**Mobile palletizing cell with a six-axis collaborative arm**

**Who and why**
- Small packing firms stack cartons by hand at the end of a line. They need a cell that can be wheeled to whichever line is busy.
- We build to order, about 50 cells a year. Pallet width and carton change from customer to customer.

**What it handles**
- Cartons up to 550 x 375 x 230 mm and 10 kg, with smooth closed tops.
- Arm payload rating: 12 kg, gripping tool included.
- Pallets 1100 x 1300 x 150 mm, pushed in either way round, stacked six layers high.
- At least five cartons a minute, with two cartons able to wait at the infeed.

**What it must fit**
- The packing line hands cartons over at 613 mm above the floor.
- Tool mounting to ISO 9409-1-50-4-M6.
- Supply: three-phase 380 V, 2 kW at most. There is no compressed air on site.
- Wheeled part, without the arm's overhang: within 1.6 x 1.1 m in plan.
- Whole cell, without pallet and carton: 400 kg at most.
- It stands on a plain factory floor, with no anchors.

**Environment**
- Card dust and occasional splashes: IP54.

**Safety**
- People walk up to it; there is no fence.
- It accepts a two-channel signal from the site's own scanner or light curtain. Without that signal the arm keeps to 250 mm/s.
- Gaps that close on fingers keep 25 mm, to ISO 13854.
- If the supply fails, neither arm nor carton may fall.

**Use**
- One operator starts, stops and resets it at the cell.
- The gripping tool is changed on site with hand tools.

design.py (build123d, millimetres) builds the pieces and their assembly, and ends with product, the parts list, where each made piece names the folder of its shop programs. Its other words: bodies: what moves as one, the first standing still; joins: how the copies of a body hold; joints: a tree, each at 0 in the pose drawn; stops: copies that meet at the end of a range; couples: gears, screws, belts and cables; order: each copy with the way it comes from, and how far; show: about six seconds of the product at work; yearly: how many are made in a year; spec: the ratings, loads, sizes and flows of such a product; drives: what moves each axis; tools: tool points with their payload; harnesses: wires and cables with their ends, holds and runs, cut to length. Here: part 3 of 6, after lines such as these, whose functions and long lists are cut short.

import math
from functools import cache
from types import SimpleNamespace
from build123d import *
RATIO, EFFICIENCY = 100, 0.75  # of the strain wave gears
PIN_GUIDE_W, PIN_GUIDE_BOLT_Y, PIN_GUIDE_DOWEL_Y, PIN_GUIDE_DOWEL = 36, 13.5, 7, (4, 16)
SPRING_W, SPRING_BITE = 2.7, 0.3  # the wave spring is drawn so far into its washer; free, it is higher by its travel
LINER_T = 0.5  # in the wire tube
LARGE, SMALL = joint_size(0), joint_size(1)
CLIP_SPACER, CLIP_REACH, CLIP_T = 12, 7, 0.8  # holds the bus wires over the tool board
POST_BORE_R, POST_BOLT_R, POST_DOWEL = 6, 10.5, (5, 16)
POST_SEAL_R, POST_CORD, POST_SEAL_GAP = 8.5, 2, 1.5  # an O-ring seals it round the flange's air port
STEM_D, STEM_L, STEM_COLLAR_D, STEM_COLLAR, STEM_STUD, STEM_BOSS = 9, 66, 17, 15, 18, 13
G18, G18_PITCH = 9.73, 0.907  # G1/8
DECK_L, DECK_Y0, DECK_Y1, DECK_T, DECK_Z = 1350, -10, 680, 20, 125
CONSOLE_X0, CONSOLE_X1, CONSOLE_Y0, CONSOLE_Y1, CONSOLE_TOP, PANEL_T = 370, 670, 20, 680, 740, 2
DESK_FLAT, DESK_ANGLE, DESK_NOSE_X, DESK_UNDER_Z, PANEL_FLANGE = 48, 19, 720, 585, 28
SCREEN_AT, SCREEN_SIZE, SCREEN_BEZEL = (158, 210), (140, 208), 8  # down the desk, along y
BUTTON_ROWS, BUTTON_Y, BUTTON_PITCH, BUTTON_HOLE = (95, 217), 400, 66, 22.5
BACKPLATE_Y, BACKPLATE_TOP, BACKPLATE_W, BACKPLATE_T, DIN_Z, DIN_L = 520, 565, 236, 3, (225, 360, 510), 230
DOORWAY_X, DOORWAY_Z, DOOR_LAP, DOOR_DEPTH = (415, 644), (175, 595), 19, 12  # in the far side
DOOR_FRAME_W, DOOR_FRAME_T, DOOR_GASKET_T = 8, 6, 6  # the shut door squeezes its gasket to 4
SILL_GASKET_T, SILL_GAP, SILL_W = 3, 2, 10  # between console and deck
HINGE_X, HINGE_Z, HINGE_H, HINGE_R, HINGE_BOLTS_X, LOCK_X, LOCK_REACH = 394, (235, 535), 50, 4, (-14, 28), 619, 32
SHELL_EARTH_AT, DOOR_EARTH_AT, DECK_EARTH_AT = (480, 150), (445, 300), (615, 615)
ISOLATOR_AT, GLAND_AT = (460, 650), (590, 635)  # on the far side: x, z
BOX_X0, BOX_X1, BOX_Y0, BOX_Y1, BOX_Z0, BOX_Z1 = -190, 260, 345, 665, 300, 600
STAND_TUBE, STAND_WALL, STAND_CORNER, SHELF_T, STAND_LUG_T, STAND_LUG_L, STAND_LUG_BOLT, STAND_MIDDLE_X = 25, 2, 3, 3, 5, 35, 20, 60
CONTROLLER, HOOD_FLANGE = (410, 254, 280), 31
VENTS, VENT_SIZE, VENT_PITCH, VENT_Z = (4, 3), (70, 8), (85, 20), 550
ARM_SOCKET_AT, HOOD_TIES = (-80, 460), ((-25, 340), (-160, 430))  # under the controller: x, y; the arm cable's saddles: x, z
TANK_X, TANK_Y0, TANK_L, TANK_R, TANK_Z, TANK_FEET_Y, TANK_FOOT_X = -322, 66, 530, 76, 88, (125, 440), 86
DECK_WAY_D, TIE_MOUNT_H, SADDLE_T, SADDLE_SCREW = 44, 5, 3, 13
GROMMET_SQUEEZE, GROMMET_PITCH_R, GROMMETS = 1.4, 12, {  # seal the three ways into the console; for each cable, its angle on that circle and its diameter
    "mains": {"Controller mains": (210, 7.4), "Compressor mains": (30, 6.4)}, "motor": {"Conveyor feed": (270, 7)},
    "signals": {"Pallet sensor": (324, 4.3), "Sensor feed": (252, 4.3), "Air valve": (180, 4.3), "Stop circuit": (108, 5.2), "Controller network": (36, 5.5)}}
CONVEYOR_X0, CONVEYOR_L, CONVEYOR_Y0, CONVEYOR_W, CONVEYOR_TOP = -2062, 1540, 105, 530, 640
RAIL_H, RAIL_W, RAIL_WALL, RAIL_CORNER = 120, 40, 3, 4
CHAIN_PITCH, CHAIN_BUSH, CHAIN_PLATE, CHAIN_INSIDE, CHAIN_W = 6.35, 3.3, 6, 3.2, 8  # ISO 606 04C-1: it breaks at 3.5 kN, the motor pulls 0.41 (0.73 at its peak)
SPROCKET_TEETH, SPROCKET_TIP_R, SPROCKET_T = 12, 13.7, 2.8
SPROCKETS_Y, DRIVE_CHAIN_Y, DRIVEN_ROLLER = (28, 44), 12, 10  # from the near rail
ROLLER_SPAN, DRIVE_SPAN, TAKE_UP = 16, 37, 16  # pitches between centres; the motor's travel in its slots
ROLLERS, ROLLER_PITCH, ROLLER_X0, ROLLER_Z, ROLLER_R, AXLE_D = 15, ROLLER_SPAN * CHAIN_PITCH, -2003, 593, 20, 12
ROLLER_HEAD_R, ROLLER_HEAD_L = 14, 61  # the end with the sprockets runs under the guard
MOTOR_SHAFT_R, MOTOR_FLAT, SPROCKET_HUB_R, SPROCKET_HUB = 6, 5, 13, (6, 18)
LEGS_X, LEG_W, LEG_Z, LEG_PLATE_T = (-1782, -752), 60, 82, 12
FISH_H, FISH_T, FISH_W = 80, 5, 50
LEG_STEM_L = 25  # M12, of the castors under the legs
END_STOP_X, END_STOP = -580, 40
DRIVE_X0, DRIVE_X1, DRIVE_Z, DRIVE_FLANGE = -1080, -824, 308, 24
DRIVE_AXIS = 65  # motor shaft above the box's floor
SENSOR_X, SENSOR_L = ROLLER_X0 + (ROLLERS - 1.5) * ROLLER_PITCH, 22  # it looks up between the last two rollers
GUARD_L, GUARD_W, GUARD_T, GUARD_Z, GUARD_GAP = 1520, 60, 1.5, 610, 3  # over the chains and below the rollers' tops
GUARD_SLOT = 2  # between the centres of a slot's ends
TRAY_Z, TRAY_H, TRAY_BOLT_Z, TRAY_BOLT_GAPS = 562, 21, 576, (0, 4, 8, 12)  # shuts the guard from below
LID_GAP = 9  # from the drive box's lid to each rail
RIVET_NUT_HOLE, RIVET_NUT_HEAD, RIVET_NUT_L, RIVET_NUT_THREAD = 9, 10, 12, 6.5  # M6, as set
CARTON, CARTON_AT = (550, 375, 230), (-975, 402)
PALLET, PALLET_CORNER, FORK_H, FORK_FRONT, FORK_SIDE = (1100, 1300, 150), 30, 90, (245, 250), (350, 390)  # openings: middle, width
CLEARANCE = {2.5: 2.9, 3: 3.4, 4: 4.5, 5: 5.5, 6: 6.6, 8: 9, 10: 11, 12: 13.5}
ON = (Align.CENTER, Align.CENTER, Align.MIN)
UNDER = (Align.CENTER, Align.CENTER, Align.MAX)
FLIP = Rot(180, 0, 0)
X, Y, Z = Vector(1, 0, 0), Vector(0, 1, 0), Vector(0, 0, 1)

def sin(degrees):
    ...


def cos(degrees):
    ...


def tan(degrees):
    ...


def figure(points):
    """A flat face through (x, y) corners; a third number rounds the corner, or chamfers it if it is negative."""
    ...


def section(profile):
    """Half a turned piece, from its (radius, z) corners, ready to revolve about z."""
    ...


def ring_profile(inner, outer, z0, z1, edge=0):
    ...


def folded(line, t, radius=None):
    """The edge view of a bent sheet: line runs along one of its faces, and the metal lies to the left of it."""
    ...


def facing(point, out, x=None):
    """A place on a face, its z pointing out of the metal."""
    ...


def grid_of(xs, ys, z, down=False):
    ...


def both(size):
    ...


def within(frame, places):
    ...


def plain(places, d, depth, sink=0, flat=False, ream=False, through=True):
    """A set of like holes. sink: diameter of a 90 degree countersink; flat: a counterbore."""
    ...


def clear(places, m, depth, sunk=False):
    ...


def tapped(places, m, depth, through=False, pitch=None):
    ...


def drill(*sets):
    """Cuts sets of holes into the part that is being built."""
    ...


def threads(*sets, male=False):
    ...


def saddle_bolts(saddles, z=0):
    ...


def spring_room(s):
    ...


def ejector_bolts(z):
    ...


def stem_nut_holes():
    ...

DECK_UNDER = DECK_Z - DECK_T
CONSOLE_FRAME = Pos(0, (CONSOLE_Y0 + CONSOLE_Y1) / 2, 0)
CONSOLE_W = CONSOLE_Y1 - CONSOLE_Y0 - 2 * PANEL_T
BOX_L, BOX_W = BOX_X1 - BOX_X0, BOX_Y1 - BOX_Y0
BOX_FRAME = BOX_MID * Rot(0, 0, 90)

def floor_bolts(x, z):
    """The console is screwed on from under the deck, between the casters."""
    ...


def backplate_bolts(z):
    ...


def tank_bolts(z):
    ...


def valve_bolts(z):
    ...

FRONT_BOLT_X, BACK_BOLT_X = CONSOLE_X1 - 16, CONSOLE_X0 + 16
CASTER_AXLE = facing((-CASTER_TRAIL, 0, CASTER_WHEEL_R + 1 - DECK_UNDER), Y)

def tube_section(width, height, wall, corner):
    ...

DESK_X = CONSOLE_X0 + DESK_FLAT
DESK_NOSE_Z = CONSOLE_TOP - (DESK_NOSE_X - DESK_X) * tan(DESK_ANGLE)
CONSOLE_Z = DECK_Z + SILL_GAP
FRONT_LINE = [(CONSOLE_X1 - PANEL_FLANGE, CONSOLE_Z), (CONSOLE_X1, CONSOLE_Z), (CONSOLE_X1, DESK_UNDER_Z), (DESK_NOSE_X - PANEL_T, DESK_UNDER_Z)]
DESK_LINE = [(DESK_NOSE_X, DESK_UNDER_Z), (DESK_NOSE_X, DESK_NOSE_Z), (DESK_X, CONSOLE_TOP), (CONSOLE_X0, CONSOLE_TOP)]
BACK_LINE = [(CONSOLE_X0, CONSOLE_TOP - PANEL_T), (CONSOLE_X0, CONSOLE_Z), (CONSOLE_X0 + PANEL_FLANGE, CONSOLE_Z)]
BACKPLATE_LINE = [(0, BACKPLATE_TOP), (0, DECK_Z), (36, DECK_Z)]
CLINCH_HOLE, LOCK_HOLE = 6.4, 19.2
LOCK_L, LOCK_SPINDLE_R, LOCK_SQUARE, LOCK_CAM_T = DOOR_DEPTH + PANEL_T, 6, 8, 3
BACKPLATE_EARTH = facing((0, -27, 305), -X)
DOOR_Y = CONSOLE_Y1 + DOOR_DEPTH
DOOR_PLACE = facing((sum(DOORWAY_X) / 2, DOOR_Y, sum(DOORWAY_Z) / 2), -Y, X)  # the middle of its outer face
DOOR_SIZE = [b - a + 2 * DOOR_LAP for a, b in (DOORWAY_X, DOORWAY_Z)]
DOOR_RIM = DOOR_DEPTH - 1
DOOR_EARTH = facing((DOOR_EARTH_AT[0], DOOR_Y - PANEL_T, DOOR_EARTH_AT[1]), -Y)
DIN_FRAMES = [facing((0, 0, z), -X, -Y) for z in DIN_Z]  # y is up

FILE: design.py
HINGE_FRAMES = [Pos(HINGE_X, DOOR_Y + HINGE_R, z) for z in HINGE_Z]
LOCK_FRAME = facing((LOCK_X, DOOR_Y, sum(DOORWAY_Z) / 2), Y, X)
LOCK_THREAD = tapped([Pos(0, 0, 0.2 - LOCK_L - LOCK_CAM_T) * FLIP], 5, 10)
FAR_SIDE = facing((0, CONSOLE_Y1, 0), -Y, X)


def on_desk(down, y):
    return Pos(DESK_X, y - CONSOLE_FRAME.position.Y, CONSOLE_TOP) * Rot(0, DESK_ANGLE, 0) * Pos(down, 0, 0)


def button_places():
    return [on_desk(down, BUTTON_Y + k * BUTTON_PITCH) for down in BUTTON_ROWS for k in range(4)]


def leaf_bolts(leaf, y=0):
    """leaf: 0 on the console, 1 on the door."""
    return [facing((HINGE_BOLTS_X[leaf], y, z), Y) for z in both(HINGE_H / 2 - 10)]


def hinge_bolts(leaf, y=0):
    return [frame * bolt for frame in HINGE_FRAMES for bolt in leaf_bolts(leaf, y)]


def doorway(lap=0):
    with BuildSketch(Plane(FAR_SIDE)) as opening:
        with Locations((sum(DOORWAY_X) / 2, sum(DOORWAY_Z) / 2)):
            RectangleRounded(DOORWAY_X[1] - DOORWAY_X[0] + 2 * lap, DOORWAY_Z[1] - DOORWAY_Z[0] + 2 * lap, 6 + lap)
    return opening.sketch


def din_bolts(z):
    return grid_of(both(DIN_L / 2 - 12), [0], z)


def make_console_side():
    with BuildPart() as side:
        extrude(figure([(CONSOLE_X0, CONSOLE_Z), (CONSOLE_X1, CONSOLE_Z, 4), (CONSOLE_X1, DESK_UNDER_Z, 2), (DESK_NOSE_X, DESK_UNDER_Z), (DESK_NOSE_X, DESK_NOSE_Z, 4),
                        (DESK_X, CONSOLE_TOP, 4), (CONSOLE_X0, CONSOLE_TOP)]), PANEL_T)
    return side.part


def make_console_supply_side():
    with BuildPart() as side:
        add(make_console_side())
        extrude(FAR_SIDE.inverse() * doorway(), PANEL_T, mode=Mode.SUBTRACT)
        drill(plain(within(FAR_SIDE.inverse(), hinge_bolts(0, -HINGE_R - DOOR_DEPTH)), CLINCH_HOLE, PANEL_T))
        drill(plain([Pos(*ISOLATOR_AT, PANEL_T)], BUTTON_HOLE, PANEL_T), plain([Pos(*GLAND_AT, PANEL_T)], 20.5, PANEL_T),
              plain([Pos(*SHELL_EARTH_AT, PANEL_T)], 5, PANEL_T))
    return side.part


def make_console_front():
    with BuildPart() as front:
        extrude(Plane.XZ * folded(FRONT_LINE, PANEL_T), CONSOLE_W / 2, both=True)
        drill(plain(floor_bolts(FRONT_BOLT_X, CONSOLE_Z), CLINCH_HOLE, PANEL_T))
    return front.part


def make_console_desk():
    with BuildPart() as desk:
        extrude(Plane.XZ * folded(DESK_LINE, PANEL_T), CONSOLE_W / 2, both=True)
        with BuildSketch(Plane(on_desk(*SCREEN_AT))):
            RectangleRounded(*[size - 2 * SCREEN_BEZEL + 1 for size in SCREEN_SIZE], 1)
        extrude(amount=-PANEL_T, mode=Mode.SUBTRACT)
        drill(plain(button_places(), BUTTON_HOLE, PANEL_T))
    return desk.part


def make_console_back():
    with BuildPart() as back:
        extrude(Plane.XZ * folded(BACK_LINE, PANEL_T), CONSOLE_W / 2, both=True)
        drill(plain(floor_bolts(BACK_BOLT_X, CONSOLE_Z), CLINCH_HOLE, PANEL_T))
    return back.part


def make_console_gasket():
    with BuildPart() as gasket:
        with BuildSketch(Plane.XY.offset(DECK_Z)):
            with Locations(((CONSOLE_X0 + CONSOLE_X1) / 2, 0)):
                Rectangle(CONSOLE_X1 - CONSOLE_X0, CONSOLE_Y1 - CONSOLE_Y0)
                RectangleRounded(CONSOLE_X1 - CONSOLE_X0 - 2 * PANEL_FLANGE, CONSOLE_Y1 - CONSOLE_Y0 - 2 * SILL_W, 4, mode=Mode.SUBTRACT)
        extrude(amount=SILL_GASKET_T)
        drill(clear(floor_bolts(FRONT_BOLT_X, DECK_Z) + floor_bolts(BACK_BOLT_X, DECK_Z), 5, SILL_GASKET_T))
    return gasket.part


def make_door_border(t):
    """The frame that is welded round the doorway, and the gasket that meets it."""
    with BuildPart() as border:
        extrude(doorway(DOOR_FRAME_W), -t)
        extrude(doorway(), -t, mode=Mode.SUBTRACT)
    return border.part


def make_console_door():  # a pan, stiff enough for one lock to squeeze the gasket all round
    with BuildPart() as door:
        for plane, (across, along) in ((Plane.XZ, DOOR_SIZE), (Plane.YZ, DOOR_SIZE[::-1])):
            extrude(plane * folded([(-across / 2, DOOR_RIM), (-across / 2, 0), (across / 2, 0), (across / 2, DOOR_RIM)], PANEL_T), along / 2 - 2 * PANEL_T, both=True)
        for places, d in ((hinge_bolts(1, -HINGE_R), CLINCH_HOLE), ([LOCK_FRAME], LOCK_HOLE), ([DOOR_EARTH], 5)):
            drill(plain(within(DOOR_PLACE.inverse(), places), d, PANEL_T))
    return door.part


def make_hinge_leaf(leaf):
    """The console's leaf (0) has the pin and the outer knuckles."""
    x, t, middle = HINGE_BOLTS_X[leaf], HINGE_R + DOOR_DEPTH * (1 - leaf), HINGE_H / 2
    with BuildPart() as half:
        with Locations((math.copysign(abs(x) + 8, x) / 2, -t / 2)):
            Box(abs(x) + 8, t, HINGE_H)
        Cylinder(HINGE_R + 0.2, HINGE_H, mode=Mode.SUBTRACT)
        with BuildSketch():
            Circle(HINGE_R)
            with Locations((math.copysign(HINGE_R, x), -HINGE_R / 2)):
                Rectangle(2 * HINGE_R, HINGE_R)
        extrude(amount=(middle if leaf else HINGE_H) / 2, both=True)
        if leaf:
            Cylinder(2.03, HINGE_H, mode=Mode.SUBTRACT)
        else:
            Cylinder(HINGE_R + 0.2, middle + 0.1, mode=Mode.SUBTRACT)
            Cylinder(2, HINGE_H)
        drill(clear(leaf_bolts(leaf), 5, t, sunk=True))
    return half.part


def make_lock_body():  # snaps into the door
    r, bore = LOCK_HOLE / 2 - 0.1, LOCK_SPINDLE_R + 0.03
    with BuildPart() as body:
        revolve(section([(bore, 0.05 - LOCK_L), (r - 1, 0.05 - LOCK_L), (r + 0.7, -PANEL_T), (r, -PANEL_T), (r, 0), (14, 0), (14, 4, 2), (bore, 4)]), Axis.Z)
        with Locations((0, 0, -1)):
            with PolarLocations(r, 4, 45):
                Box(5, 2, 13, align=UNDER, mode=Mode.SUBTRACT)
    return body.part


def make_lock_knob():  # its wing is the door's handle
    with BuildPart() as knob:
        revolve(section([(0, -LOCK_L), (LOCK_SPINDLE_R, -LOCK_L), (LOCK_SPINDLE_R, 4.05), (11, 4.05), (11, 10, 1), (0, 10)]), Axis.Z)
        with BuildSketch(Plane.XY.offset(6)):
            SlotOverall(44, 8, rotation=90)
        extrude(amount=16)
        with Locations((0, 0, -LOCK_L)):
            Box(LOCK_SQUARE, LOCK_SQUARE, LOCK_CAM_T - 0.2, align=UNDER)
        drill(LOCK_THREAD)
    return knob.part


def make_lock_cam():  # it runs up behind the doorway on its bevelled edge
    with BuildPart() as cam:
        extrude(Plane.YZ.offset(-9) * figure([(-8, -LOCK_L - LOCK_CAM_T), (8, -LOCK_L - LOCK_CAM_T), (8, -LOCK_L - 2), (3, -LOCK_L), (-3, -LOCK_L), (-8, -LOCK_L - 2)]), LOCK_REACH + 9)
        with Locations((0, 0, -LOCK_L)):
            Box(LOCK_SQUARE + 0.1, LOCK_SQUARE + 0.1, LOCK_CAM_T, align=UNDER, mode=Mode.SUBTRACT)
    return cam.part


def backplate_nuts(z):
    return [rail * bolt for rail in DIN_FRAMES for bolt in din_bolts(z)]


def make_backplate():
    with BuildPart() as plate:
        extrude(Plane.XZ * folded(BACKPLATE_LINE, BACKPLATE_T), BACKPLATE_W / 2, both=True)
        drill(clear(backplate_bolts(DECK_Z + BACKPLATE_T), 8, BACKPLATE_T), plain(backplate_nuts(0), CLINCH_HOLE, BACKPLATE_T),
              plain([BACKPLATE_EARTH], 5, BACKPLATE_T))
    return plate.part


def make_din_rail():  # EN 60715, 35 x 7.5
    half = [(13.5, 0), (13.5, 6.5), (17.5, 6.5), (17.5, 7.5), (12.5, 7.5), (12.5, 1)]
    with BuildPart() as rail:
        extrude(Plane.YZ * figure(half + [(-y, z) for y, z in half[::-1]]), DIN_L / 2, both=True)
        drill(clear(din_bolts(1), 5, 1))
    return rail.part


def make_rail_unit(width, height, depth):
    """Switchgear that clips onto the rail, with a terminal shoulder above and below."""
    half = [(17.5, 7.5), (17.5, 6.5), (16.7, 6.5), (16.7, 4), (height / 2, 4), (height / 2, depth - 15), (22, depth - 15), (22, depth)]
    with BuildPart() as unit:
        extrude(Plane.YZ * figure(half + [(-y, z) for y, z in half[::-1]]), width / 2, both=True)
    return unit.part


def make_touchscreen():
    inner = [size - 2 * SCREEN_BEZEL for size in SCREEN_SIZE]
    with BuildPart() as screen:
        with BuildSketch():
            RectangleRounded(*SCREEN_SIZE, 2)
        extrude(amount=3)
        Box(*inner, 34, align=UNDER)
        with Locations((0, 0, 1)):
            Box(*inner, 2, align=ON, mode=Mode.SUBTRACT)
        with Locations((0, 0, -PANEL_T)):  # spring catches behind the panel
            with GridLocations(0, inner[1] / 2, 1, 2):
                Box(inner[0] + 2, 12, 3, align=UNDER)
    return screen.part


def make_screen_glass():
    with BuildPart() as glass:
        with Locations((0, 0, 1)):
            Box(*[size - 2 * SCREEN_BEZEL - 3 for size in SCREEN_SIZE], 1.5, align=ON)
    return glass.part


def make_button(head=28, height=15):
    """A 22 mm operator (IEC 60947-5-1)."""
    with BuildPart() as button:
        revolve(section([(0, -14), (11, -14), (11, 0), (14.5, 0), (14.5, 6, 1), (min(head / 2, 14.5) - 2, 6), (min(head / 2, 14.5) - 2, 7), (head / 2, 7),
                         (head / 2, height, 2), (0, height)]), Axis.Z)
    return button.part


def make_contact_block(width=30, length=40, depth=45):
    with BuildPart() as block:
        Box(length, width, depth, align=UNDER)
        chamfer(block.edges().filter_by(Axis.Z), 4)
        drill(tapped([Pos()], 22, 14, through=True, pitch=1))
    return block.part


def make_isolator_knob():
    with BuildPart() as knob:
        revolve(section([(0, -14), (11, -14), (11, 0), (28, 0), (28, 8, 2), (0, 8)]), Axis.Z)
        with BuildSketch():
            SlotOverall(50, 12)
        extrude(amount=26)
    return knob.part


def make_gland():
    with BuildPart() as gland:
        revolve(section([(0, -10), (10, -10), (10, 0), (11, 0), (11, 24, 4), (0, 24)]), Axis.Z)
        with BuildSketch():
            RegularPolygon(12, 6, major_radius=False)
        extrude(amount=16)
        Cylinder(5, 60, mode=Mode.SUBTRACT)
    return gland.part


def make_nut(m, flats, height):
    with BuildPart() as nut:
        with BuildSketch():
            RegularPolygon(flats / 2, 6, major_radius=False)
            Circle(m / 2, mode=Mode.SUBTRACT)
        extrude(amount=height)
    return nut.part


# ================================================================ controller box on its stand; x runs across the box
SHELF_LINE = [(BOX_W / 2, BOX_Z0 - STAND_TUBE), (BOX_W / 2, BOX_Z0), (-BOX_W / 2, BOX_Z0), (-BOX_W / 2, BOX_Z0 - STAND_TUBE)]
HOOD_LINE = [(BOX_L / 2, BOX_Z0), (BOX_L / 2, BOX_Z1), (-BOX_L / 2, BOX_Z1), (-BOX_L / 2, BOX_Z0)]

HOOD_SIDE_LINE = [(-BOX_W / 2, BOX_Z1 - PANEL_T), (-BOX_W / 2, BOX_Z0), (HOOD_FLANGE - BOX_W / 2, BOX_Z0)]
HOOD_BOLT_Y = BOX_L / 2 - 70
STAND_LEG_L = BOX_Z0 - SHELF_T - DECK_Z
HOOD_SADDLES = [facing((x, BOX_Y0, z), -Y, -Z) for x, z in HOOD_TIES]


def hood_bolts(z):
    return grid_of(both(BOX_W / 2 - HOOD_FLANGE + 9), both(HOOD_BOLT_Y), z, down=True)


def controller_bolts(z):
    return grid_of(both(CONTROLLER[1] / 2 - 15), both(CONTROLLER[0] / 2 - 20), z, down=True)


def make_shelf():
    with BuildPart() as shelf:
        extrude(Plane.XZ * folded(SHELF_LINE, SHELF_T), BOX_L / 2, both=True)
        with BuildSketch(Plane.XY.offset(BOX_Z0)):  # for the controller's plugs and cooling air
            RectangleRounded(CONTROLLER[1] - 60, CONTROLLER[0] - 70, 10)
        extrude(amount=-SHELF_T, mode=Mode.SUBTRACT)
        drill(clear(hood_bolts(BOX_Z0 - SHELF_T) + controller_bolts(BOX_Z0 - SHELF_T), 5, SHELF_T))
    return shelf.part


def make_stand_leg():
    with BuildPart() as leg:
        extrude(tube_section(STAND_TUBE, STAND_TUBE, STAND_WALL, STAND_CORNER), STAND_LEG_L)
    return leg.part


def make_stand_lug():  # on each corner leg; the stand is open below, and lifts off over the lift's drive line
    with BuildPart() as lug:
        extrude(figure([(0, -STAND_TUBE / 2), (STAND_LUG_L, -STAND_TUBE / 2, 5), (STAND_LUG_L, STAND_TUBE / 2, 5), (0, STAND_TUBE / 2)]), STAND_LUG_T)
        drill(clear([Pos(STAND_LUG_BOLT, 0, STAND_LUG_T)], 8, STAND_LUG_T))
    return lug.part


def make_hood():
    with BuildPart() as hood:
        extrude(Plane.XZ * folded(HOOD_LINE, PANEL_T), BOX_W / 2, both=True)
    return hood.part


def hood_side():
    with BuildPart() as side:
        extrude(Plane.XZ * folded(HOOD_SIDE_LINE, PANEL_T), BOX_L / 2 - PANEL_T, both=True)
        fillet(side.edges().filter_by(Axis.X).group_by(Axis.Z)[-1], PANEL_T)
        drill(plain(hood_bolts(BOX_Z0)[:2], CLINCH_HOLE, PANEL_T))
    return side.part


def make_hood_front():
    with BuildPart() as front:
        add(hood_side())
        drill(plain(within(BOX_FRAME.inverse(), saddle_bolts(HOOD_SADDLES)), CLINCH_HOLE, PANEL_T))
    return front.part


def make_hood_back():  # lets the controller's warm air out
    with BuildPart() as back:
        add(hood_side())
        with BuildSketch(Plane.YZ.offset(-BOX_W / 2)):
            with Locations((0, VENT_Z)):
                with GridLocations(*VENT_PITCH, *VENTS):
                    SlotOverall(*VENT_SIZE)
        extrude(amount=PANEL_T, mode=Mode.SUBTRACT)
    return back.part


def make_controller():
    length, width, height = CONTROLLER
    with BuildPart() as controller:
        with Locations((0, 0, BOX_Z0)):
            Box(width, length, height, align=ON)
        fillet(controller.edges().filter_by(Axis.Z), 8)
        drill(tapped(controller_bolts(BOX_Z0), 5, 10))
    return controller.part


# ================================================================ air unit; y runs along the tank
SADDLE_Y, SADDLE_W, SADDLE_Z = (175, 435), 136, 190
PUMP_Z, PUMP_R, PUMP_Y, PUMP_HEAD_Z = 270, 46, (225, 385), 372
SWITCH_AT, SWITCH_Z = (-14, 80), (213, 334)
OUTLET_AT = (-62, 95, 160)


def air_tank():
    with BuildPart() as tank:
        revolve(facing((0, 0, TANK_Z), Y) * section([(0, 0), (TANK_R, 0, TANK_R - 6), (TANK_R, TANK_L, TANK_R - 6), (0, TANK_L)]), Axis((0, 0, TANK_Z), Y))
        for y in TANK_FEET_Y:  # strap feet
            extrude(Plane.XZ.offset(-y) * folded([(-58, 48), (-76, 0), (76, 0), (58, 48)], 6, 4), 13, both=True)
            with Locations((0, y, 0)):
                Box(2 * TANK_FOOT_X + 20, 24, 3, align=ON)
        half = SADDLE_W / 2
        extrude(Plane.XZ.offset(-SADDLE_Y[1]) * folded([(half, TANK_Z + 30), (half, SADDLE_Z), (-half, SADDLE_Z), (-half, TANK_Z + 30)], 5), SADDLE_Y[1] - SADDLE_Y[0])
        drill(clear(tank_bolts(3), 8, 3))
    return tank.part


def air_pump():
    front, back = PUMP_Y
    with BuildPart() as pump:
        revolve(facing((0, 0, PUMP_Z), Y) * section([(0, front - 25), (PUMP_R, front - 25, 4), (PUMP_R, front + 28), (PUMP_R - 4, front + 28), (PUMP_R - 4, back - 28),
                                                     (PUMP_R, back - 28), (PUMP_R, back + 50, 18), (0, back + 50)]), Axis((0, 0, PUMP_Z), Y))
        with Locations(*[(0, y, 0) for y in PUMP_Y]):
            with Locations((0, 0, SADDLE_Z)):  # feet
                Box(100, 30, 8, align=ON)
                Box(50, 24, 50, align=ON)
            with Locations((0, 0, PUMP_Z)):  # cylinders
                Box(66, 46, PUMP_HEAD_Z - PUMP_Z - 18, align=ON)
                Box(54, 42, PUMP_HEAD_Z - PUMP_Z, align=ON)
        with Locations((0, (front + back) / 2, PUMP_HEAD_Z - 10)):  # bridge between the heads, with the intake filter
            Box(30, back - front, 16)
            with Locations((25, 0, -8)):
                Box(44, 40, 34, align=UNDER)
        with BuildLine() as pipe:  # delivery pipe
            FilletPolyline((-30, front - 15, 340), (-84, front - 15, 340), (-84, front - 15, TANK_Z), (-84, front + 50, TANK_Z), radius=30)
        with BuildSketch(Plane(pipe.line @ 0, z_dir=pipe.line % 0)):
            Circle(8)
        sweep()
        with Locations(*[(-84, front - 15, 230 + 14 * k) for k in range(6)]):  # its cooling fins
            Cylinder(12, 5)
    return pump.part


def make_compressor():
    with BuildPart() as compressor:
        add(air_tank())
        add(air_pump())
        with BuildSketch(Plane.XY.offset(SWITCH_Z[0])):  # pressure switch
            with Locations(SWITCH_AT):
                Rectangle(56, 66)
        extrude(amount=SWITCH_Z[1] - SWITCH_Z[0], taper=3)
        with Locations((*SWITCH_AT, TANK_Z)):
            Cylinder(8, SWITCH_Z[0] - TANK_Z, align=ON)
        with Locations((*SWITCH_AT, SWITCH_Z[1])):
            Cylinder(7, 20, align=ON)
        with Locations(OUTLET_AT):  # regulator and outlet
            Box(44, 86, 26)
            Box(60, 40, 14, align=(Align.MIN, Align.MAX, Align.CENTER))
    return compressor.part


def make_air_valve():
    with BuildPart() as valve:
        Box(44, 24, 28, align=ON)
        with Locations((37, 0, 2)):  # both coils
            Box(30, 22, 30, align=ON)
        drill(clear(valve_bolts(28), 4, 28))
    return valve.part


# ================================================================ conveyor
CONVEYOR_MID = CONVEYOR_Y0 + CONVEYOR_W / 2
RAIL_Z = CONVEYOR_TOP - RAIL_H
RAIL_Y = (CONVEYOR_W - RAIL_W) / 2
BETWEEN_RAILS = CONVEYOR_W - 2 * RAIL_W
CONVEYOR_FRAME = Pos(0, CONVEYOR_MID, 0)
ROLLERS_X = [ROLLER_X0 + k * ROLLER_PITCH for k in range(ROLLERS)]
LEG_L = RAIL_Z - LEG_Z - LEG_PLATE_T
LEG_CASTER_SCALE = LEG_Z / DECK_UNDER  # a smaller size of the deck's castors
LEG_CASTER_AXLE = facing(CASTER_AXLE.position * LEG_CASTER_SCALE, Y)
DRIVE_LINE = [(DRIVE_X0 - DRIVE_FLANGE, RAIL_Z - PANEL_T), (DRIVE_X0, RAIL_Z - PANEL_T), (DRIVE_X0, DRIVE_Z), (DRIVE_X1, DRIVE_Z), (DRIVE_X1, RAIL_Z - PANEL_T),
              (DRIVE_X1 + DRIVE_FLANGE, RAIL_Z - PANEL_T)]
SPROCKET_R = CHAIN_PITCH / 2 / sin(180 / SPROCKET_TEETH)
SPROCKET_NECK_R = SPROCKET_R - CHAIN_PLATE / 2
DRIVE_LEAN = math.degrees(math.acos((ROLLER_Z - DRIVE_Z - PANEL_T - DRIVE_AXIS) / (DRIVE_SPAN * CHAIN_PITCH)))  # so that sliding the motor tightens its chain
DRIVE_FRAME = Pos(ROLLERS_X[DRIVEN_ROLLER] + DRIVE_SPAN * CHAIN_PITCH * sin(DRIVE_LEAN), DRIVE_CHAIN_Y - BETWEEN_RAILS / 2, DRIVE_Z + PANEL_T)  # on the box's floor, under the sprocket
DRIVE_SOCKET = Pos(DRIVE_X1 - 50, RAIL_Y - 70, DRIVE_Z) * FLIP
DRIVE_SHAFT = facing((0, 0, DRIVE_AXIS), Y, X)
DRIVE_EARTH = Pos(DRIVE_X1 - 40, RAIL_Y - 130, DRIVE_Z + PANEL_T)
SENSOR_FRAME = facing((SENSOR_X, GUARD_W + GUARD_T - BETWEEN_RAILS / 2, ROLLER_Z), Y, X)
GUARD_FRAME = Pos(CONVEYOR_X0 + CONVEYOR_L / 2, -BETWEEN_RAILS / 2, 0) * Rot(0, 0, 90)
GUARD_LINE = [(0, CONVEYOR_TOP), (0, GUARD_Z), (GUARD_W, GUARD_Z), (GUARD_W, ROLLER_Z - ROLLER_R - 7)]
FISH_BOLTS = grid_of(both(13), [FISH_H / 4], FISH_T)
TRAY_LINE = [(1, TRAY_Z), (GUARD_W + 2 * GUARD_T, TRAY_Z), (GUARD_W + 2 * GUARD_T, TRAY_Z + TRAY_H)]
SPROCKET_THREAD = tapped([facing((SPROCKET_HUB_R, 0, sum(SPROCKET_HUB) / 2), X)], 5, SPROCKET_HUB_R - MOTOR_FLAT, through=True)
LID_W, SHROUD_Y = BETWEEN_RAILS - 2 * LID_GAP, DRIVE_FRAME.position.Y + CHAIN_W / 2 + GUARD_GAP


def drive_box_bolts(ys, z):
    return grid_of((DRIVE_X0 - 14, DRIVE_X1 + 14), ys, z, down=True)


def drive_motor_bolts(z):
    return grid_of(both(40), (45, 105), z, down=True)


def lid_bolts(z):
    return drive_box_bolts(both(RAIL_Y / 2), z)


def guard_bolts(x):
    return [facing((x, k * GUARD_L / 6.4, CONVEYOR_TOP - 8), X) for k in (-3, -1, 1, 3)]


def tray_bolts(x):
    return [facing((x, GUARD_FRAME.position.X - ROLLERS_X[k] - ROLLER_PITCH / 2, TRAY_BOLT_Z), X) for k in TRAY_BOLT_GAPS]


def drive_chain_way(z):
    """From where to where along x a sheet at this height leaves room for the motor's chain."""
    return [ROLLERS_X[DRIVEN_ROLLER] + (ROLLER_Z - z) * tan(DRIVE_LEAN) + x for x in both((SPROCKET_R + CHAIN_PLATE / 2 + GUARD_GAP + 1) / cos(DRIVE_LEAN))]


def sensor_bolts(z):
    return grid_of(both(12), [0], z)


def rail_nuts(side):
    fish = [facing((x + bolt.position.X, side * BETWEEN_RAILS / 2, RAIL_Z + bolt.position.Y), Y * -side) for x in LEGS_X for bolt in FISH_BOLTS]
    return fish + drive_box_bolts([side * RAIL_Y], RAIL_Z) + [Pos(END_STOP_X, side * RAIL_Y, CONVEYOR_TOP)]


def rail_holes(side):
    """side: -1 for the rail beside the pallet, which carries the belt guard."""
    holes = [plain([facing((x, side * BETWEEN_RAILS / 2, ROLLER_Z), Y * -side) for x in ROLLERS_X], AXLE_D + 0.1, RAIL_WALL),
             plain(rail_nuts(side), RIVET_NUT_HOLE, RAIL_WALL, sink=RIVET_NUT_HEAD)]
    return holes + [tapped(within(GUARD_FRAME, guard_bolts(0)), 3, RAIL_WALL, through=True)] * (side < 0)


def make_rail(side):
    with BuildPart() as rail:
        extrude(Plane((CONVEYOR_X0 + PANEL_T, side * RAIL_Y, RAIL_Z + RAIL_H / 2), x_dir=Y, z_dir=X) * tube_section(RAIL_W, RAIL_H, RAIL_WALL, RAIL_CORNER),
                CONVEYOR_L - 2 * PANEL_T)
        drill(*rail_holes(side))
    return rail.part


def make_rail_cap():
    with BuildPart() as cap:
        with BuildSketch():
            RectangleRounded(RAIL_W, RAIL_H, RAIL_CORNER)
        extrude(amount=PANEL_T)
    return cap.part


def make_conveyor_leg():
    with BuildPart() as leg:
        extrude(tube_section(LEG_W, RAIL_W, RAIL_WALL, RAIL_CORNER), LEG_L)
    return leg.part


def make_conveyor_tie():
    with BuildPart() as tie:
        extrude(tube_section(LEG_W, RAIL_W, RAIL_WALL, RAIL_CORNER), BETWEEN_RAILS)
    return tie.part


def leg_plate_plan():
    with BuildSketch() as plan:
        RectangleRounded(LEG_W, RAIL_W, RAIL_CORNER)
    return plan.sketch


def leg_plate_holes():
    return [tapped([Pos(0, 0, LEG_PLATE_T)], 12, LEG_PLATE_T, through=True)]


def make_leg_plate():
    with BuildPart() as plate:
        extrude(leg_plate_plan(), LEG_PLATE_T)
        drill(*leg_plate_holes())
    return plate.part


def make_fish_plate():
    with BuildPart() as plate:
        with BuildSketch():
            RectangleRounded(FISH_W, FISH_H, 4)
        extrude(amount=FISH_T)
        drill(clear(FISH_BOLTS, 6, FISH_T))
    return plate.part


def make_leg_caster_stem():  # its head turns in the fork, as the plate of the deck's castors does
    head = [(0, -22), (16, -22), (16, -18), (10, -18), (10, -12), (34, -12), (34, 0)]
    with BuildPart() as stem:
        revolve(section([(r * LEG_CASTER_SCALE, z * LEG_CASTER_SCALE) for r, z in head] + [(6, 0), (6, LEG_STEM_L, -1), (0, LEG_STEM_L)]), Axis.Z)
    return stem.part


def end_stop_holes():
    places = grid_of([0], both(RAIL_Y), END_STOP)
    return [clear(places, 6, END_STOP), plain(places, 11, 10, flat=True)]


def make_end_stop():
    with BuildPart() as stop:
        Box(END_STOP, CONVEYOR_W, END_STOP, align=ON)
        drill(*end_stop_holes())
    return stop.part


def sprocket_plan():  # the flanks are straight
    seat = CHAIN_BUSH / 2
    with BuildSketch() as plan:
        Circle(SPROCKET_TIP_R)
        with PolarLocations(SPROCKET_R, SPROCKET_TEETH):
            add(figure([(-2 * seat, 0, seat), *[(2 * seat, y) for y in both(4 * seat * tan(30))]]), mode=Mode.SUBTRACT)
    return plan.sketch


def make_roller():
    """z runs from the near rail to the far one."""
    bore, end, neck = AXLE_D / 2 + 1.03, BETWEEN_RAILS - 3, SPROCKETS_Y[1] + CHAIN_W
    with BuildPart() as roller:
        revolve(section([(bore, 3), (SPROCKET_NECK_R, 3), (SPROCKET_NECK_R, neck), (ROLLER_HEAD_R, neck, 1), (ROLLER_HEAD_R, ROLLER_HEAD_L), (ROLLER_R, ROLLER_HEAD_L, 2),
                         (ROLLER_R, end, 2), (bore, end), (bore, end - 12), (ROLLER_R - 1.5, end - 12), (ROLLER_R - 1.5, ROLLER_HEAD_L + 12), (bore, ROLLER_HEAD_L + 12)]), Axis.Z)
        for z in (DRIVE_CHAIN_Y, *SPROCKETS_Y):
            extrude(Pos(0, 0, z) * sprocket_plan(), SPROCKET_T / 2, both=True)
        Cylinder(bore, neck, align=ON, mode=Mode.SUBTRACT)
    return roller.part


def make_roller_spindle():
    half = [(0, -8), (AXLE_D / 2, -8, -1), (AXLE_D / 2, 0), (AXLE_D / 2 + 3, 0), (AXLE_D / 2 + 3, 2.9), (AXLE_D / 2 + 1, 2.9)]
    with BuildPart() as spindle:
        revolve(section(half + [(r, BETWEEN_RAILS - z, *edge) for r, z, *edge in half[::-1]]), Axis.Z)
    return spindle.part


def make_chain(span):
    centres = span * CHAIN_PITCH
    with BuildPart() as chain:
        with BuildSketch(Plane.XY.offset(CHAIN_INSIDE / 2), Plane.XY.offset(-CHAIN_W / 2)):
            with Locations((centres / 2, 0)):
                SlotCenterToCenter(centres, 2 * SPROCKET_R + CHAIN_PLATE)
                SlotCenterToCenter(centres, 2 * SPROCKET_NECK_R, mode=Mode.SUBTRACT)
        extrude(amount=(CHAIN_W - CHAIN_INSIDE) / 2)
        with Locations((centres / 2, 0)):
            with GridLocations(CHAIN_PITCH, 2 * SPROCKET_R, span - 3, 2):
                Cylinder(CHAIN_BUSH / 2, CHAIN_INSIDE)
    return chain.part


def make_drive_box():
    with BuildPart() as box:
        extrude(Plane.XZ * folded(DRIVE_LINE, PANEL_T), CONVEYOR_W / 2 - PANEL_T, both=True)
        with BuildSketch(*within(DRIVE_FRAME, drive_motor_bolts(0))):
            SlotCenterToCenter(TAKE_UP, CLEARANCE[6])
        extrude(amount=PANEL_T, mode=Mode.SUBTRACT)
        drill(clear(drive_box_bolts(both(RAIL_Y), RAIL_Z - PANEL_T), 6, PANEL_T),
              clear(lid_bolts(RAIL_Z - PANEL_T), 5, PANEL_T), plain([DRIVE_SOCKET], 20.5, PANEL_T), plain([DRIVE_EARTH], 5, PANEL_T))
    return box.part


def make_drive_box_end():
    with BuildPart() as end:
        extrude(figure([(DRIVE_X0, RAIL_Z), (DRIVE_X0, DRIVE_Z, 2 * PANEL_T), (DRIVE_X1, DRIVE_Z, 2 * PANEL_T), (DRIVE_X1, RAIL_Z)]), PANEL_T)
    return end.part


def shroud_line():
    (x0, _), (_, x1) = drive_chain_way(TRAY_Z), drive_chain_way(RAIL_Z)
    return [(round(x), y) for x, y in ((x0, -LID_W / 2), (x0, SHROUD_Y), (x1, SHROUD_Y), (x1, -LID_W / 2))]


def make_chain_shroud():  # round the motor's chain, from the lid up to the tray
    with BuildPart() as shroud:
        extrude(Plane.XZ * folded(shroud_line(), PANEL_T), TRAY_Z - RAIL_Z - 2 * PANEL_T)
    return shroud.part


def make_drive_box_lid():  # slides in along the far rail, and then across to the chain
    with BuildPart() as lid:
        with BuildSketch(Plane.XY.offset(RAIL_Z)):
            with Locations(((DRIVE_X0 + DRIVE_X1) / 2, 0)):
                RectangleRounded(DRIVE_X1 - DRIVE_X0 + 2 * DRIVE_FLANGE, LID_W, 4)
            add(figure(shroud_line()), mode=Mode.SUBTRACT)
        extrude(amount=PANEL_T)
        drill(plain(lid_bolts(RAIL_Z), CLINCH_HOLE, PANEL_T))
    return lid.part


def belt_guard_holes():
    return [tapped(within(GUARD_FRAME.inverse() * SENSOR_FRAME, sensor_bolts(0)) + tray_bolts(GUARD_W + GUARD_T), 3, GUARD_T, through=True)]


def slot_row(places):
    """Cuts a long row of M3 holes into the part that is being built: the second is round and locates it, the others are slots along the row."""
    drill(clear(places[1:2], 3, GUARD_T))
    for place in places[:1] + places[2:]:
        with BuildSketch(Plane(place.position, x_dir=Y, z_dir=X)) as slot:
            SlotCenterToCenter(GUARD_SLOT, CLEARANCE[3])
        extrude(slot.sketch, -GUARD_T, mode=Mode.SUBTRACT)


def make_belt_guard():  # cartons pass over it; its tabs hang down between the rollers
    with BuildPart() as guard:
        extrude(Plane.XZ * folded(GUARD_LINE, GUARD_T), GUARD_L / 2, both=True)
        with Locations(*[(GUARD_W, GUARD_FRAME.position.X - x, ROLLER_Z) for x in ROLLERS_X]):
            Box(4 * GUARD_T, 2 * (ROLLER_R + GUARD_GAP), 4 * ROLLER_R, mode=Mode.SUBTRACT)
        slot_row(guard_bolts(GUARD_T))
        drill(*belt_guard_holes())
    return guard.part


def make_guard_end():
    with BuildPart() as end:
        with BuildSketch():
            RectangleRounded(GUARD_W + GUARD_T, GUARD_Z - TRAY_Z - GUARD_T, 2 * GUARD_T, align=(Align.MIN, Align.MAX))
        extrude(amount=GUARD_T)
    return end.part


def make_chain_tray():  # keeps fingers from the sprockets; its tabs are screwed to the guard's
    (x0, x1), middle = drive_chain_way(TRAY_Z), GUARD_FRAME.position.X
    with BuildPart() as tray:
        extrude(Plane.XZ * folded(TRAY_LINE, GUARD_T), GUARD_L / 2, both=True)
        with Locations(*[(GUARD_W + GUARD_T, middle - x, ROLLER_Z) for x in ROLLERS_X]):
            Box(4 * GUARD_T, 2 * (ROLLER_R + GUARD_GAP), 2 * (ROLLER_R + GUARD_GAP), mode=Mode.SUBTRACT)
        with Locations((0, middle - (x0 + x1) / 2, TRAY_Z)):
            Box(2 * (DRIVE_CHAIN_Y + GUARD_GAP) + CHAIN_W, x1 - x0, 4 * GUARD_T, mode=Mode.SUBTRACT)
        slot_row(tray_bolts(GUARD_W + 2 * GUARD_T))
    return tray.part


def make_round_socket():
    with BuildPart() as socket:
        revolve(section([(0, -10), (10, -10, -0.5), (10, 0), (6, 0), (6, 8, -0.5), (0, 8)]), Axis.Z)
        with BuildSketch():
            RegularPolygon(12, 6, major_radius=False)
        extrude(amount=5)
    return socket.part


def make_conveyor_motor():
    with BuildPart() as motor:
        with Locations((0, 75, 0)):
            Box(104, 100, DRIVE_AXIS + 52, align=ON)
        fillet(motor.edges().filter_by(Axis.Y).group_by(Axis.Z)[-1], 10)
        revolve(DRIVE_SHAFT * section([(0, 120), (48, 120), (48, 270, 10), (0, 270)]), DRIVE_SHAFT.z_axis)
        revolve(DRIVE_SHAFT * section([(0, 20), (MOTOR_SHAFT_R + 0.05, 20), (MOTOR_SHAFT_R + 0.05, 39.95), (12, 39.95), (12, 50.05), (0, 50.05)]), DRIVE_SHAFT.z_axis, mode=Mode.SUBTRACT)
        drill(tapped(drive_motor_bolts(0), 6, 12))
    return motor.part


def make_conveyor_motor_shaft():
    r, tip = MOTOR_SHAFT_R - 0.01, -CHAIN_W / 2
    with BuildPart() as shaft:
        revolve(section([(0, tip), (r, tip, -0.5), (r, 40), (11.9, 40), (11.9, 50), (0, 50)]), Axis.Z)
        with Locations((MOTOR_FLAT, 0, tip)):  # flat for the set screw
            Box(2, 10, SPROCKET_HUB[1] - tip, align=(Align.MIN, Align.CENTER, Align.MIN), mode=Mode.SUBTRACT)
    return shaft.part


def make_drive_sprocket():
    with BuildPart() as sprocket:
        extrude(sprocket_plan(), SPROCKET_T / 2, both=True)
        revolve(section(ring_profile(0, SPROCKET_NECK_R, -CHAIN_W / 2, SPROCKET_HUB[0])), Axis.Z)
        revolve(section(ring_profile(0, SPROCKET_HUB_R, *SPROCKET_HUB, 0.5)), Axis.Z)
        drill(plain([Pos(0, 0, SPROCKET_HUB[1])], 2 * MOTOR_SHAFT_R, SPROCKET_HUB[1] + CHAIN_W / 2, sink=2 * MOTOR_SHAFT_R + 1), SPROCKET_THREAD)
    return sprocket.part


def make_sensor():
    with BuildPart() as sensor:
        Box(32, 18, SENSOR_L, align=ON)
        with Locations(facing((0, 0, SENSOR_L - 5), -Y)):  # lens
            Cylinder(4, 10, align=ON)
        drill(clear(sensor_bolts(SENSOR_L), 3, SENSOR_L))
    return sensor.part


def make_carton():
    with BuildPart() as carton:
        Box(*CARTON, align=ON)
        fillet(carton.edges(), 2)
    return carton.part


def make_pallet():
    width, length, height = PALLET
    with BuildPart() as pallet:
        with BuildSketch():
            RectangleRounded(width, length, PALLET_CORNER)
        extrude(amount=height)
        fillet(pallet.edges().filter_by(Plane.XY), 4)
        for plane, (middle, opening) in ((Plane.XZ, FORK_FRONT), (Plane.YZ, FORK_SIDE)):
            with BuildSketch(plane):
                with Locations(*[(x, height / 2) for x in both(middle)]):
                    RectangleRounded(opening, FORK_H, 4)
            extrude(amount=length, both=True, mode=Mode.SUBTRACT)
    return pallet.part


# ================================================================ parts list
PIECES, PLACES, BODIES, JOINS, JOINTS, COUPLES, DRIVES, STOPS, ORDER = {}, {}, {"frame": []}, [], [], [], [], [], []
STEEL, SHEET, STAINLESS, ALUMINIUM, CAST = "mild steel S235", "steel DC01", "stainless steel 304", "aluminium 6061-T6", "aluminium A356"  # castings are T6
RED, SILVER, DARK, WHITE, GREY = "#8a1019 paint", "#c3c7cf paint", "#3a3b40 paint", "#dfe3ea paint", "#b9b9bf paint"


def made(material, finish, *names, **more):
    for name in names:
        PIECES[name] = {"folder": name.lower().replace(" ", "_"), "material": material, "finish": finish, **more}


def bought(name, what, material, finish, grams, **more):
    PIECES[name] = {"bought": what, "material": material, "finish": finish, "grams": grams, **more}


def named(s, *names):
    return [f"{s.tag} {name}" for name in names]


for s, k in ((LARGE, 0), (SMALL, 1)):
    made(CAST, RED, *named(s, "housing"))
    made(ALUMINIUM, SILVER, *named(s, "cap"))
    made("aluminium 7075-T6", "dark grey anodised aluminium", *named(s, "output flange"))
    made(ALUMINIUM, "aluminium", *named(s, "seal cover", "gear case", "front shield", "motor case", "end shield"))
    made("steel C45", "blackened steel", *named(s, "motor shaft", "clamp ring", "wire tube", "brake wheel"))
    made("foam", "black rubber", *named(s, "cap gasket"))  # closed-cell EPDM
    made("phosphor bronze", "bronze", *named(s, "friction washer"))  # what wears off it is not magnetic
    made("PA12", "white plastic", *named(s, "wire bracket"))
    made("silicone", "#d0d3d8 plastic", *named(s, "band"))
    made("FR4", "green plastic", *named(s, "drive board"))
    reducer = f"strain wave reducer, high-torque cup component set {s.gear}, {RATIO} to 1, {s.gear_average} N m average, with pilots, cam bored {2 * s.shaft_end_r} H7, greased"
    motor = f"frameless torque motor {2 * s.stator_r} x {s.stack}, 48 V, {s.motor_torque} N m at {s.motor_torque / s.torque_constant:g} A rms, twice that for 10 s, up to {s.speed * RATIO // 6} rpm"
    encoder = f"dual magnetic ring encoder 5 V, bores {2 * s.shaft_end_r} and {s.tube_ball[0]}, incremental and absolute 19 bit, RS-485"
    for name, what, finish, grams in (("circular spline", reducer, "steel", (445, 130)), ("flexspline", reducer, "steel", (178, 56)),
                                      ("wave generator", reducer, "steel", (267, 84)), ("stator", motor, "copper", (830, 190)), ("rotor", motor, "dark steel", (285, 64)),
                                      ("read head", encoder, "black plastic", (9, 7)), ("motor encoder ring", encoder, "blackened steel", (4.5, 3)),
                                      ("output encoder ring", encoder, "blackened steel", (3, 1.5))):
        bought(f"{s.tag} {name}", what, "steel", finish, grams[k])
    for name, kind, size, grams in (("output bearing", "crossed roller bearing", s.cross, (700, 150)), ("rotor bearing", "sealed thin section ball bearing", s.ball, (32, 22)),
                                    ("tube bearing", "sealed thin section ball bearing", s.tube_ball, (7, 4))):
        for ring in ("inner", "outer"):
            bought(f"{s.tag} {name} {ring}", "{} {} x {} x {}".format(kind, *size), "bearing steel", "ground steel", grams[k] / 2)
    bought(f"{s.tag} lip seal", f"shaft seal {2 * s.hub_r} x {2 * s.seal_r:g} x {s.seal_w}", "rubber NBR", "black rubber", (14, 4)[k])
    bought(f"{s.tag} tube liner", f"polyamide sleeve {2 * s.way_r:g} x {LINER_T}", "PA6", "white plastic", (5, 2)[k])
    solenoid = f"locking solenoid 12 V {s.brake_watts} W, sprung hardened pin {s.pin_d} mm, stroke {s.pin_stroke}"
    bought(f"{s.brake} solenoid", solenoid, "steel", "zinc steel", (16, 12)[k])
    bought(f"{s.brake} pin", solenoid, "steel", "steel", (7.5, 2)[k])
    bought(f"{s.tag} circlip", f"circlip DIN 471 {2 * s.shaft_end_r} x {s.clip}", "spring steel", "blackened steel", (5.6, 1.8)[k], flexible=True)
    bought(f"{s.tag} wave spring", f"nested wave spring for shaft {s.ball[0]}, {s.spring_turns} turns of strip {SPRING_W} x {s.spring_t}, "
           f"free height {spring_room(s) + s.spring_travel:g}, {s.spring_force} N at {spring_room(s):g}", "spring steel", "steel", (8.5, 3)[k], flexible=True)
    PIECES[f"{s.tag} drive pin"] = {"bought": "ISO2338 {}x{}".format(*s.drive_pin)}
    PIECES[f"{s.tag} O-ring"] = {"bought": f"ORING {2 * (s.socket_r - s.cord)}x{s.cord}"}
    for name, length, stud in (("board pillar", s.board_pillar, s.board_stud), ("cap pillar", s.cap_pillar, s.cap_stud)):
        bought(f"{s.tag} {name}", f"hexagon standoff M3 x {length}, male and female, stud {stud} long", "brass", "brass", length / 5,
               threads=threads(tapped([Pos(0, 0, length)], 3, 7)) + threads(tapped([Pos()], 3, stud), male=True))

made(CAST, SILVER, "Foot", "Forearm")
made("FR4", "green plastic", "Tool board")
made(ALUMINIUM, SILVER, "Upper arm")
made(ALUMINIUM, "anodised aluminium", "Tool flange", "Gripper post", "Gripper bar", "Cup carrier", "End stop", "Foot cover")
made(ALUMINIUM, "anodised aluminium", "Cup stem", threads=threads(tapped([Pos(0, 0, STEM_STUD)], 8, STEM_STUD - 3), male=True))
made(ALUMINIUM, "anodised aluminium", "Stem nut", threads=threads(stem_nut_holes()[0]))
made(STEEL, DARK, "Deck", "Outer column", "Column plate", "Gusset", "Top plate", "Roller cheek", "Cable lug", "Shaft guard")
made("structural steel S355", "dark steel", "Inner column")  # matt hard chrome under a film of oil
made("foam", "#3a3b40 rubber", "Column wiper")  # open-cell polyester urethane
made("felt", "dark grey felt", "Column felt")
made("foam", "black rubber", "Foot gasket", "Door gasket", "Console gasket")  # closed-cell EPDM
made(STEEL, "#4a4d55 paint", "Shelf", "Stand leg", "Stand lug")
made(SHEET, DARK, "Hood", "Hood front", "Hood back", "Socket bracket")
made(STAINLESS, "stainless steel", "Pallet stop", "Pallet guide", "Left pallet guide", "Guide arm")
made("steel C45", "blackened steel", "Roller axle", "Lift shaft", "Lift stub", "Pin guide")
made(SHEET, WHITE, "Console side", "Console supply side", "Console front", "Console desk", "Console back", "Console door")
made("galvanised steel DX51D", "zinc steel", "Backplate")
made(STEEL, WHITE, "Door frame")
made(ALUMINIUM, GREY, "Near rail", "Far rail", "Rail cap", "Conveyor leg", "Conveyor tie", "Leg plate", "Fish plate")
made(SHEET, GREY, "Drive box", "Drive box end", "Drive box lid", "Belt guard", "Guard end", "Chain tray", "Chain shroud")

CASTER = "levelling swivel castor 500 kg, wheel 62, plate 90 x 90"
V_ROLLER = "V-groove track roller on ball bearings 56 x 22, eccentric hub, bore 12"
LIFT = "electric lifting cylinder, self-locking lead screw Tr20x4 and worm gearbox 4 to 1, 3 kN, stroke 300"
LIFT_MOTOR = "servo gear motor 48 V 400 W, IP54, with CAN drive, batteryless multi-turn absolute encoder and brake, 2.5 N m, 1200 rpm, blind hexagon hollow shaft 10"
COMPRESSOR = "oil-free air compressor 230 V 550 W, IP54, on an 8 l tank, with pressure switch, safety valve and shut-off filter regulator, 6 bar"
CONVEYOR_MOTOR = "three-phase gear motor 380 V 90 W, IP54, 5 N m, 140 rpm"
ROLLER = f"conveyor roller 40 x 444 on ball bearings, steel drive head with three sprockets 04C of {SPROCKET_TEETH} teeth, sprung spindle 12"
CUP = "bellows suction cup 50 mm, 1.5 folds, G1/8 male, 66 N"
SCREEN = "touchscreen panel 8 inch, 24 V 8 W, Ethernet"
LEG_CASTER = f"levelling swivel castor 250 kg, wheel 48, stem M12 x {LEG_STEM_L}"
HINGE = "screw-on cabinet hinge 50 mm, 180 degrees, for a door laid on 12 mm"
LOCK = "snap-in quarter-turn cam lock with keyed wing knob and detent"
M22 = dict(m=22, depth=14, pitch=1)
bought("Base socket", "hybrid panel socket M20 with leads, 2 x 25 A, 2 screened signal contacts, air passage 4", "brass", "nickel", 30, threads=threads(tapped([Pos()], 20, 10, pitch=1.5), male=True))
bought("Arm plug", "hybrid angled push-pull plug, 2 x 25 A, 2 screened signal contacts, air passage 4", "zinc", "nickel", 70)
bought("Tool socket", "panel socket M8, 4 pins, with leads, body M12 x 1", "brass", "nickel", 12, threads=threads(tapped([Pos()], 12, 12, pitch=1), male=True))
bought("Tool plug", "angled snap-on plug M8, 4 pins, moulded on its cable", "PA6", "black plastic", 4)
bought("Flange fitting", "push-in fitting M5 for 3 mm hose", "brass", "nickel", 3, threads=threads(tapped([Pos()], 5, 3.5), male=True))
bought("Banjo", "push-in banjo fitting M5 for 3 mm hose", "brass", "nickel", 6, threads=threads(tapped([Pos(0, 0, 4)], 5, 4), male=True))
bought("Cable clip", "P-clip for a 3 mm bundle, for M3", "PA6", "white plastic", 0.2)
bought("Clip spacer", f"spacer 3.2 x 6 x {CLIP_SPACER}", "PA6", "white plastic", 0.3)
bought("Cup nipple", CUP, "aluminium", "aluminium", 10, threads=threads(tapped([Pos(0, 0, 6)], G18, 6, pitch=G18_PITCH), male=True))
bought("Suction cup", CUP, "rubber NBR", "#30343c rubber", 18)
bought("Hose fitting", "push-in fitting M5 for 4 mm hose", "brass", "nickel", 3, threads=threads(tapped([Pos()], 5, 3.5), male=True))
bought("Ejector", "compact vacuum ejector, nozzle 1.0 for 3.5 bar, with non-return valve, normally closed vent valve 24 V 1 W, vacuum switch, 4-pin socket and four 4 mm ports",
       "aluminium", "aluminium", 90, threads=threads(tapped(ejector_bolts(0), 4, 8)))
bought("Caster plate", CASTER, "steel", DARK, 400)
bought("Caster fork", CASTER, "aluminium", DARK, 700)
bought("Caster wheel", CASTER, "PA6", "#6b6358 plastic", 100)
bought("V roller", V_ROLLER, "bearing steel", "blackened steel", 250)
bought("V roller hub", V_ROLLER, "bearing steel", "steel", 40)
bought("Lift cylinder", LIFT, "aluminium", "aluminium", 5000)
bought("Lift rod", LIFT, "steel", "chrome", 1900, threads=threads(tapped([Pos()], 8, 20)))
bought("Lift screw", LIFT, "steel", "steel", 1900)
bought("Lift worm", LIFT, "steel", "steel", 200)
bought("Lift motor", LIFT_MOTOR, "aluminium", "#3d4350 paint", 5200)
bought("Lift motor hub", LIFT_MOTOR, "steel", "steel", 380)
bought("Lift coupling", "elastomer jaw coupling 25 x 34, 9 N m, clamp hubs with hexagon bores 10", "aluminium", "aluminium", 35)
bought("Fixed leaf", HINGE, "zinc", "black paint", 45)
bought("Door leaf", HINGE, "zinc", "black paint", 45)
bought("Lock body", LOCK, "PA6", "black plastic", 6)
bought("Lock knob", LOCK, "zinc", "black paint", 55, threads=threads(LOCK_THREAD))
bought("Lock cam", f"flat tongue {LOCK_REACH} for square {LOCK_SQUARE}", "steel", "zinc steel", 15)
bought("Controller", "robot controller 230 V 1200 W, IP54, electronically fused 48 V 20 A (40 A for 2 s) with brake chopper, terminated CAN, two-channel stop and safeguard inputs",
       "steel", "dark grey paint", 16000, threads=threads(tapped(controller_bolts(BOX_Z0), 5, 10)))
bought("Compressor", COMPRESSOR, "steel", "#8f9094 paint", 14700)
bought("Air valve", "bistable double solenoid valve 3/2, 24 V 2 W, push-in ports 4 mm", "aluminium", "black plastic", 110)
bought("Touchscreen", SCREEN, "PC-ABS", "black plastic", 600)
bought("Screen glass", SCREEN, "glass", "#9aa3b8 plastic", 90)
bought("DIN rail", "top-hat rail EN 60715 35 x 7.5 x 230", "steel", "zinc steel", 76)
RAIL_UNITS = {  # rail, place along it, (width, height, depth), grams
    "Breaker": (1, 75, (72, 85, 75), 450, "circuit breaker 4-pole C10 400 V"),
    "Terminals": (0, 0, (200, 60, 55), 400, "terminal blocks 2.5 mm2 with bridges and earth feet"),
    "Contactor": (1, -75, (45, 80, 90), 350, "motor starter 400 V with overload relay and mirror contact, coil 24 V"),
    "Power supply": (1, -5, (40, 90, 100), 330, "power supply 230 V to 24 V 60 W"),
    "Safety relay": (2, 85, (45, 100, 100), 220, "two-channel safety relay 24 V with monitored reset, feedback loop and signal contact, PL d"),
    "PLC": (2, -35, (140, 90, 80), 480, "PLC 24 V, 14 inputs, 10 outputs, two Ethernet ports"),
}
for name, (_, _, _, grams, what) in RAIL_UNITS.items():
    bought(name, what + ", with DIN rail clip", "PA6", "light grey plastic", grams)
for name, what, finish in (("Mode switch", "selector switch", "#b8bac0 plastic"), ("Black button", "push button, black", "#2a2d38 plastic"),
                           ("Teal button", "push button, green", "#0f4a63 plastic"), ("Red button", "push button, red", "#8a1019 plastic"),
                           ("White button", "push button, white", "#d5d8de plastic"), ("Stop button", "latching emergency stop button", "#8a1019 plastic"),
                           ("Isolator knob", "lockable isolator handle", "#8a1019 plastic")):
    bought(name, what + ", 22 mm", "PA6", finish, 20, threads=threads(tapped([Pos()], **M22), male=True))
for name, contacts in (("Contact block", "1 NO"), ("Stop contact block", "2 NC, positive opening to IEC 60947-5-1 annex K")):
    bought(name, f"contact block 24 V, {contacts}, with M22 mounting nut", "PA6", "black plastic", 25, threads=threads(tapped([Pos()], **M22)))
bought("Isolator", "isolator switch 4-pole 400 V 20 A, with PE terminal and M22 mounting nut", "PA6", "black plastic", 150, threads=threads(tapped([Pos()], **M22)))
bought("Gland", "cable gland M20 x 1.5", "PA6", "light grey plastic", 12, threads=threads(tapped([Pos()], 20, 10, pitch=1.5), male=True))
bought("Gland nut", "lock nut M20 x 1.5", "PA6", "light grey plastic", 3, threads=threads(tapped([Pos(0, 0, 6)], 20, 6, pitch=1.5)))
bought("Roller", ROLLER, "steel", "zinc steel", 750)
bought("Roller spindle", ROLLER, "steel", "steel", 420)
for name, span in (("Roller chain", ROLLER_SPAN), ("Drive chain", DRIVE_SPAN)):
    links = 2 * span + SPROCKET_TEETH
    bought(name, f"chain ISO 606 04C-1, {links} links with connecting link", "steel", "dark steel", round(0.15 * links * CHAIN_PITCH))
bought("Drive sprocket", f"sprocket 04C-1, {SPROCKET_TEETH} hardened teeth, bore {2 * MOTOR_SHAFT_R}, tapped for a set screw", "steel", "blackened steel", 55, threads=threads(SPROCKET_THREAD))
bought("Conveyor motor", CONVEYOR_MOTOR, "aluminium", "grey paint", 4500, threads=threads(tapped(drive_motor_bolts(0), 6, 12)))
bought("Conveyor motor shaft", CONVEYOR_MOTOR, "steel", "steel", 75)
bought("Conveyor socket", "panel connector M12 power, 3 + PE, 630 V 12 A, body M20 x 1.5", "brass", "nickel", 25, threads=threads(tapped([Pos()], 20, 10, pitch=1.5), male=True))
bought("Safeguard socket", "sealed panel socket M12, 4 pins, with cable, body M20 x 1.5", "brass", "nickel", 25, threads=threads(tapped([Pos()], 20, 10, pitch=1.5), male=True))
bought("Rivet nut", "blind rivet nut M6, countersunk head, sheet 1.5-4.5, steel", "steel", "zinc steel", 3.4,
       threads=threads(tapped([Pos(0, 0, RIVET_NUT_THREAD - RIVET_NUT_L)], 6, RIVET_NUT_THREAD)))
bought("Leg caster stem", LEG_CASTER, "steel", "zinc steel", 200, threads=threads(tapped([Pos(0, 0, LEG_STEM_L)], 12, LEG_STEM_L), male=True))
bought("Leg caster fork", LEG_CASTER, "aluminium", DARK, 330)
bought("Leg caster wheel", LEG_CASTER, "PA6", "#6b6358 plastic", 50)
bought("Deck bush", "snap-in cable bush for a 44 mm hole", "PA6", "black plastic", 7)
for name, cables in GROMMETS.items():
    bought(f"{name.title()} grommet", f"slit sealing grommet IP54 for a {DECK_WAY_D} mm hole, cables " + ", ".join(str(d) for _, d in cables.values()), "rubber EPDM", "black rubber", 22)

bought("Lead bush", "insulating bush for a 9 mm hole", "PA6", "black plastic", 0.2)
bought("Earth lock washer", "serrated lock washer DIN 6798 A 5.3", "spring steel", "zinc steel", 0.3)
bought("Bonding washer", "serrated lock washer DIN 6798 A 6.4", "spring steel", "zinc steel", 0.4)
bought("Tie anchor", "screw-on cable tie anchor for M2.5", "PA6", "white plastic", 0.4)
bought("Hose union", "push-in swivel union for 3 mm hose, with mounting ear", "PA6", "black plastic", 1.5)
bought("Board spacer", "spacer 3.2 x 6 x 3", "PA6", "white plastic", 0.1)
bought("Cable saddle", "heavy-duty screw-on cable tie saddle for M5", "PA6", "black plastic", 2)
bought("Tie mount", "self-adhesive cable tie mount 19 x 19", "PA6", "black plastic", 1)
bought("Carton sensor", "diffuse photoelectric sensor 24 V PNP", "ABS", "black plastic", 15)
bought("Pallet sensor", "photoelectric sensor with background suppression at 20 mm, 24 V PNP", "ABS", "black plastic", 15)
bought("Carton", "filled carton 550 x 375 x 230", "card", "#c9c9ce paint", 10000, prop=True)
bought("Pallet", "plastic pallet 1100 x 1300 x 150", "HDPE", "#232a6e plastic", 20000, prop=True)
PIECES.update({"Foot dowel": {"bought": "ISO2338 8x20"}, "Tool dowel": {"bought": "ISO2338 6x12"}, "Clinch nut": {"bought": "CLINCH M5"},
               "Post dowel": {"bought": "ISO2338 {}x{}".format(*POST_DOWEL)}, "Guide dowel": {"bought": "ISO2338 {}x{}".format(*PIN_GUIDE_DOWEL)},
               "Post O-ring": {"bought": f"ORING {2 * (POST_SEAL_R - POST_CORD):g}x{POST_CORD}"},
               "Earth screw": {"bought": "ISO7380 M5x10"}, "Earth stud": {"bought": "STUD M5x12"}, "Earth nut": {"bought": "ISO4032 M5"},
               "Set screw": {"bought": "ISO4026 M5x8"}})


# ================================================================ places, joins and order of assembly
def put(name, place, body="frame"):
    """Places a copy on a body and gives its name."""
    PLACES.setdefault(name, []).append(place)
    copy = f"{name}-{len(PLACES[name])}"
    BODIES.setdefault(body, []).append(copy)
    return copy


def step(copies, side=None, travel=60):
    copies = [copies] if isinstance(copies, str) else list(copies)
    return {"put": copies} if side is None else {"put": copies, "from": list(side), "travel": travel}


def group(name, steps, side=None, travel=60):
    """Builds steps aside, and brings them in as one."""
    return [{"group": name, "steps": steps}, step("@" + name, side, travel)]
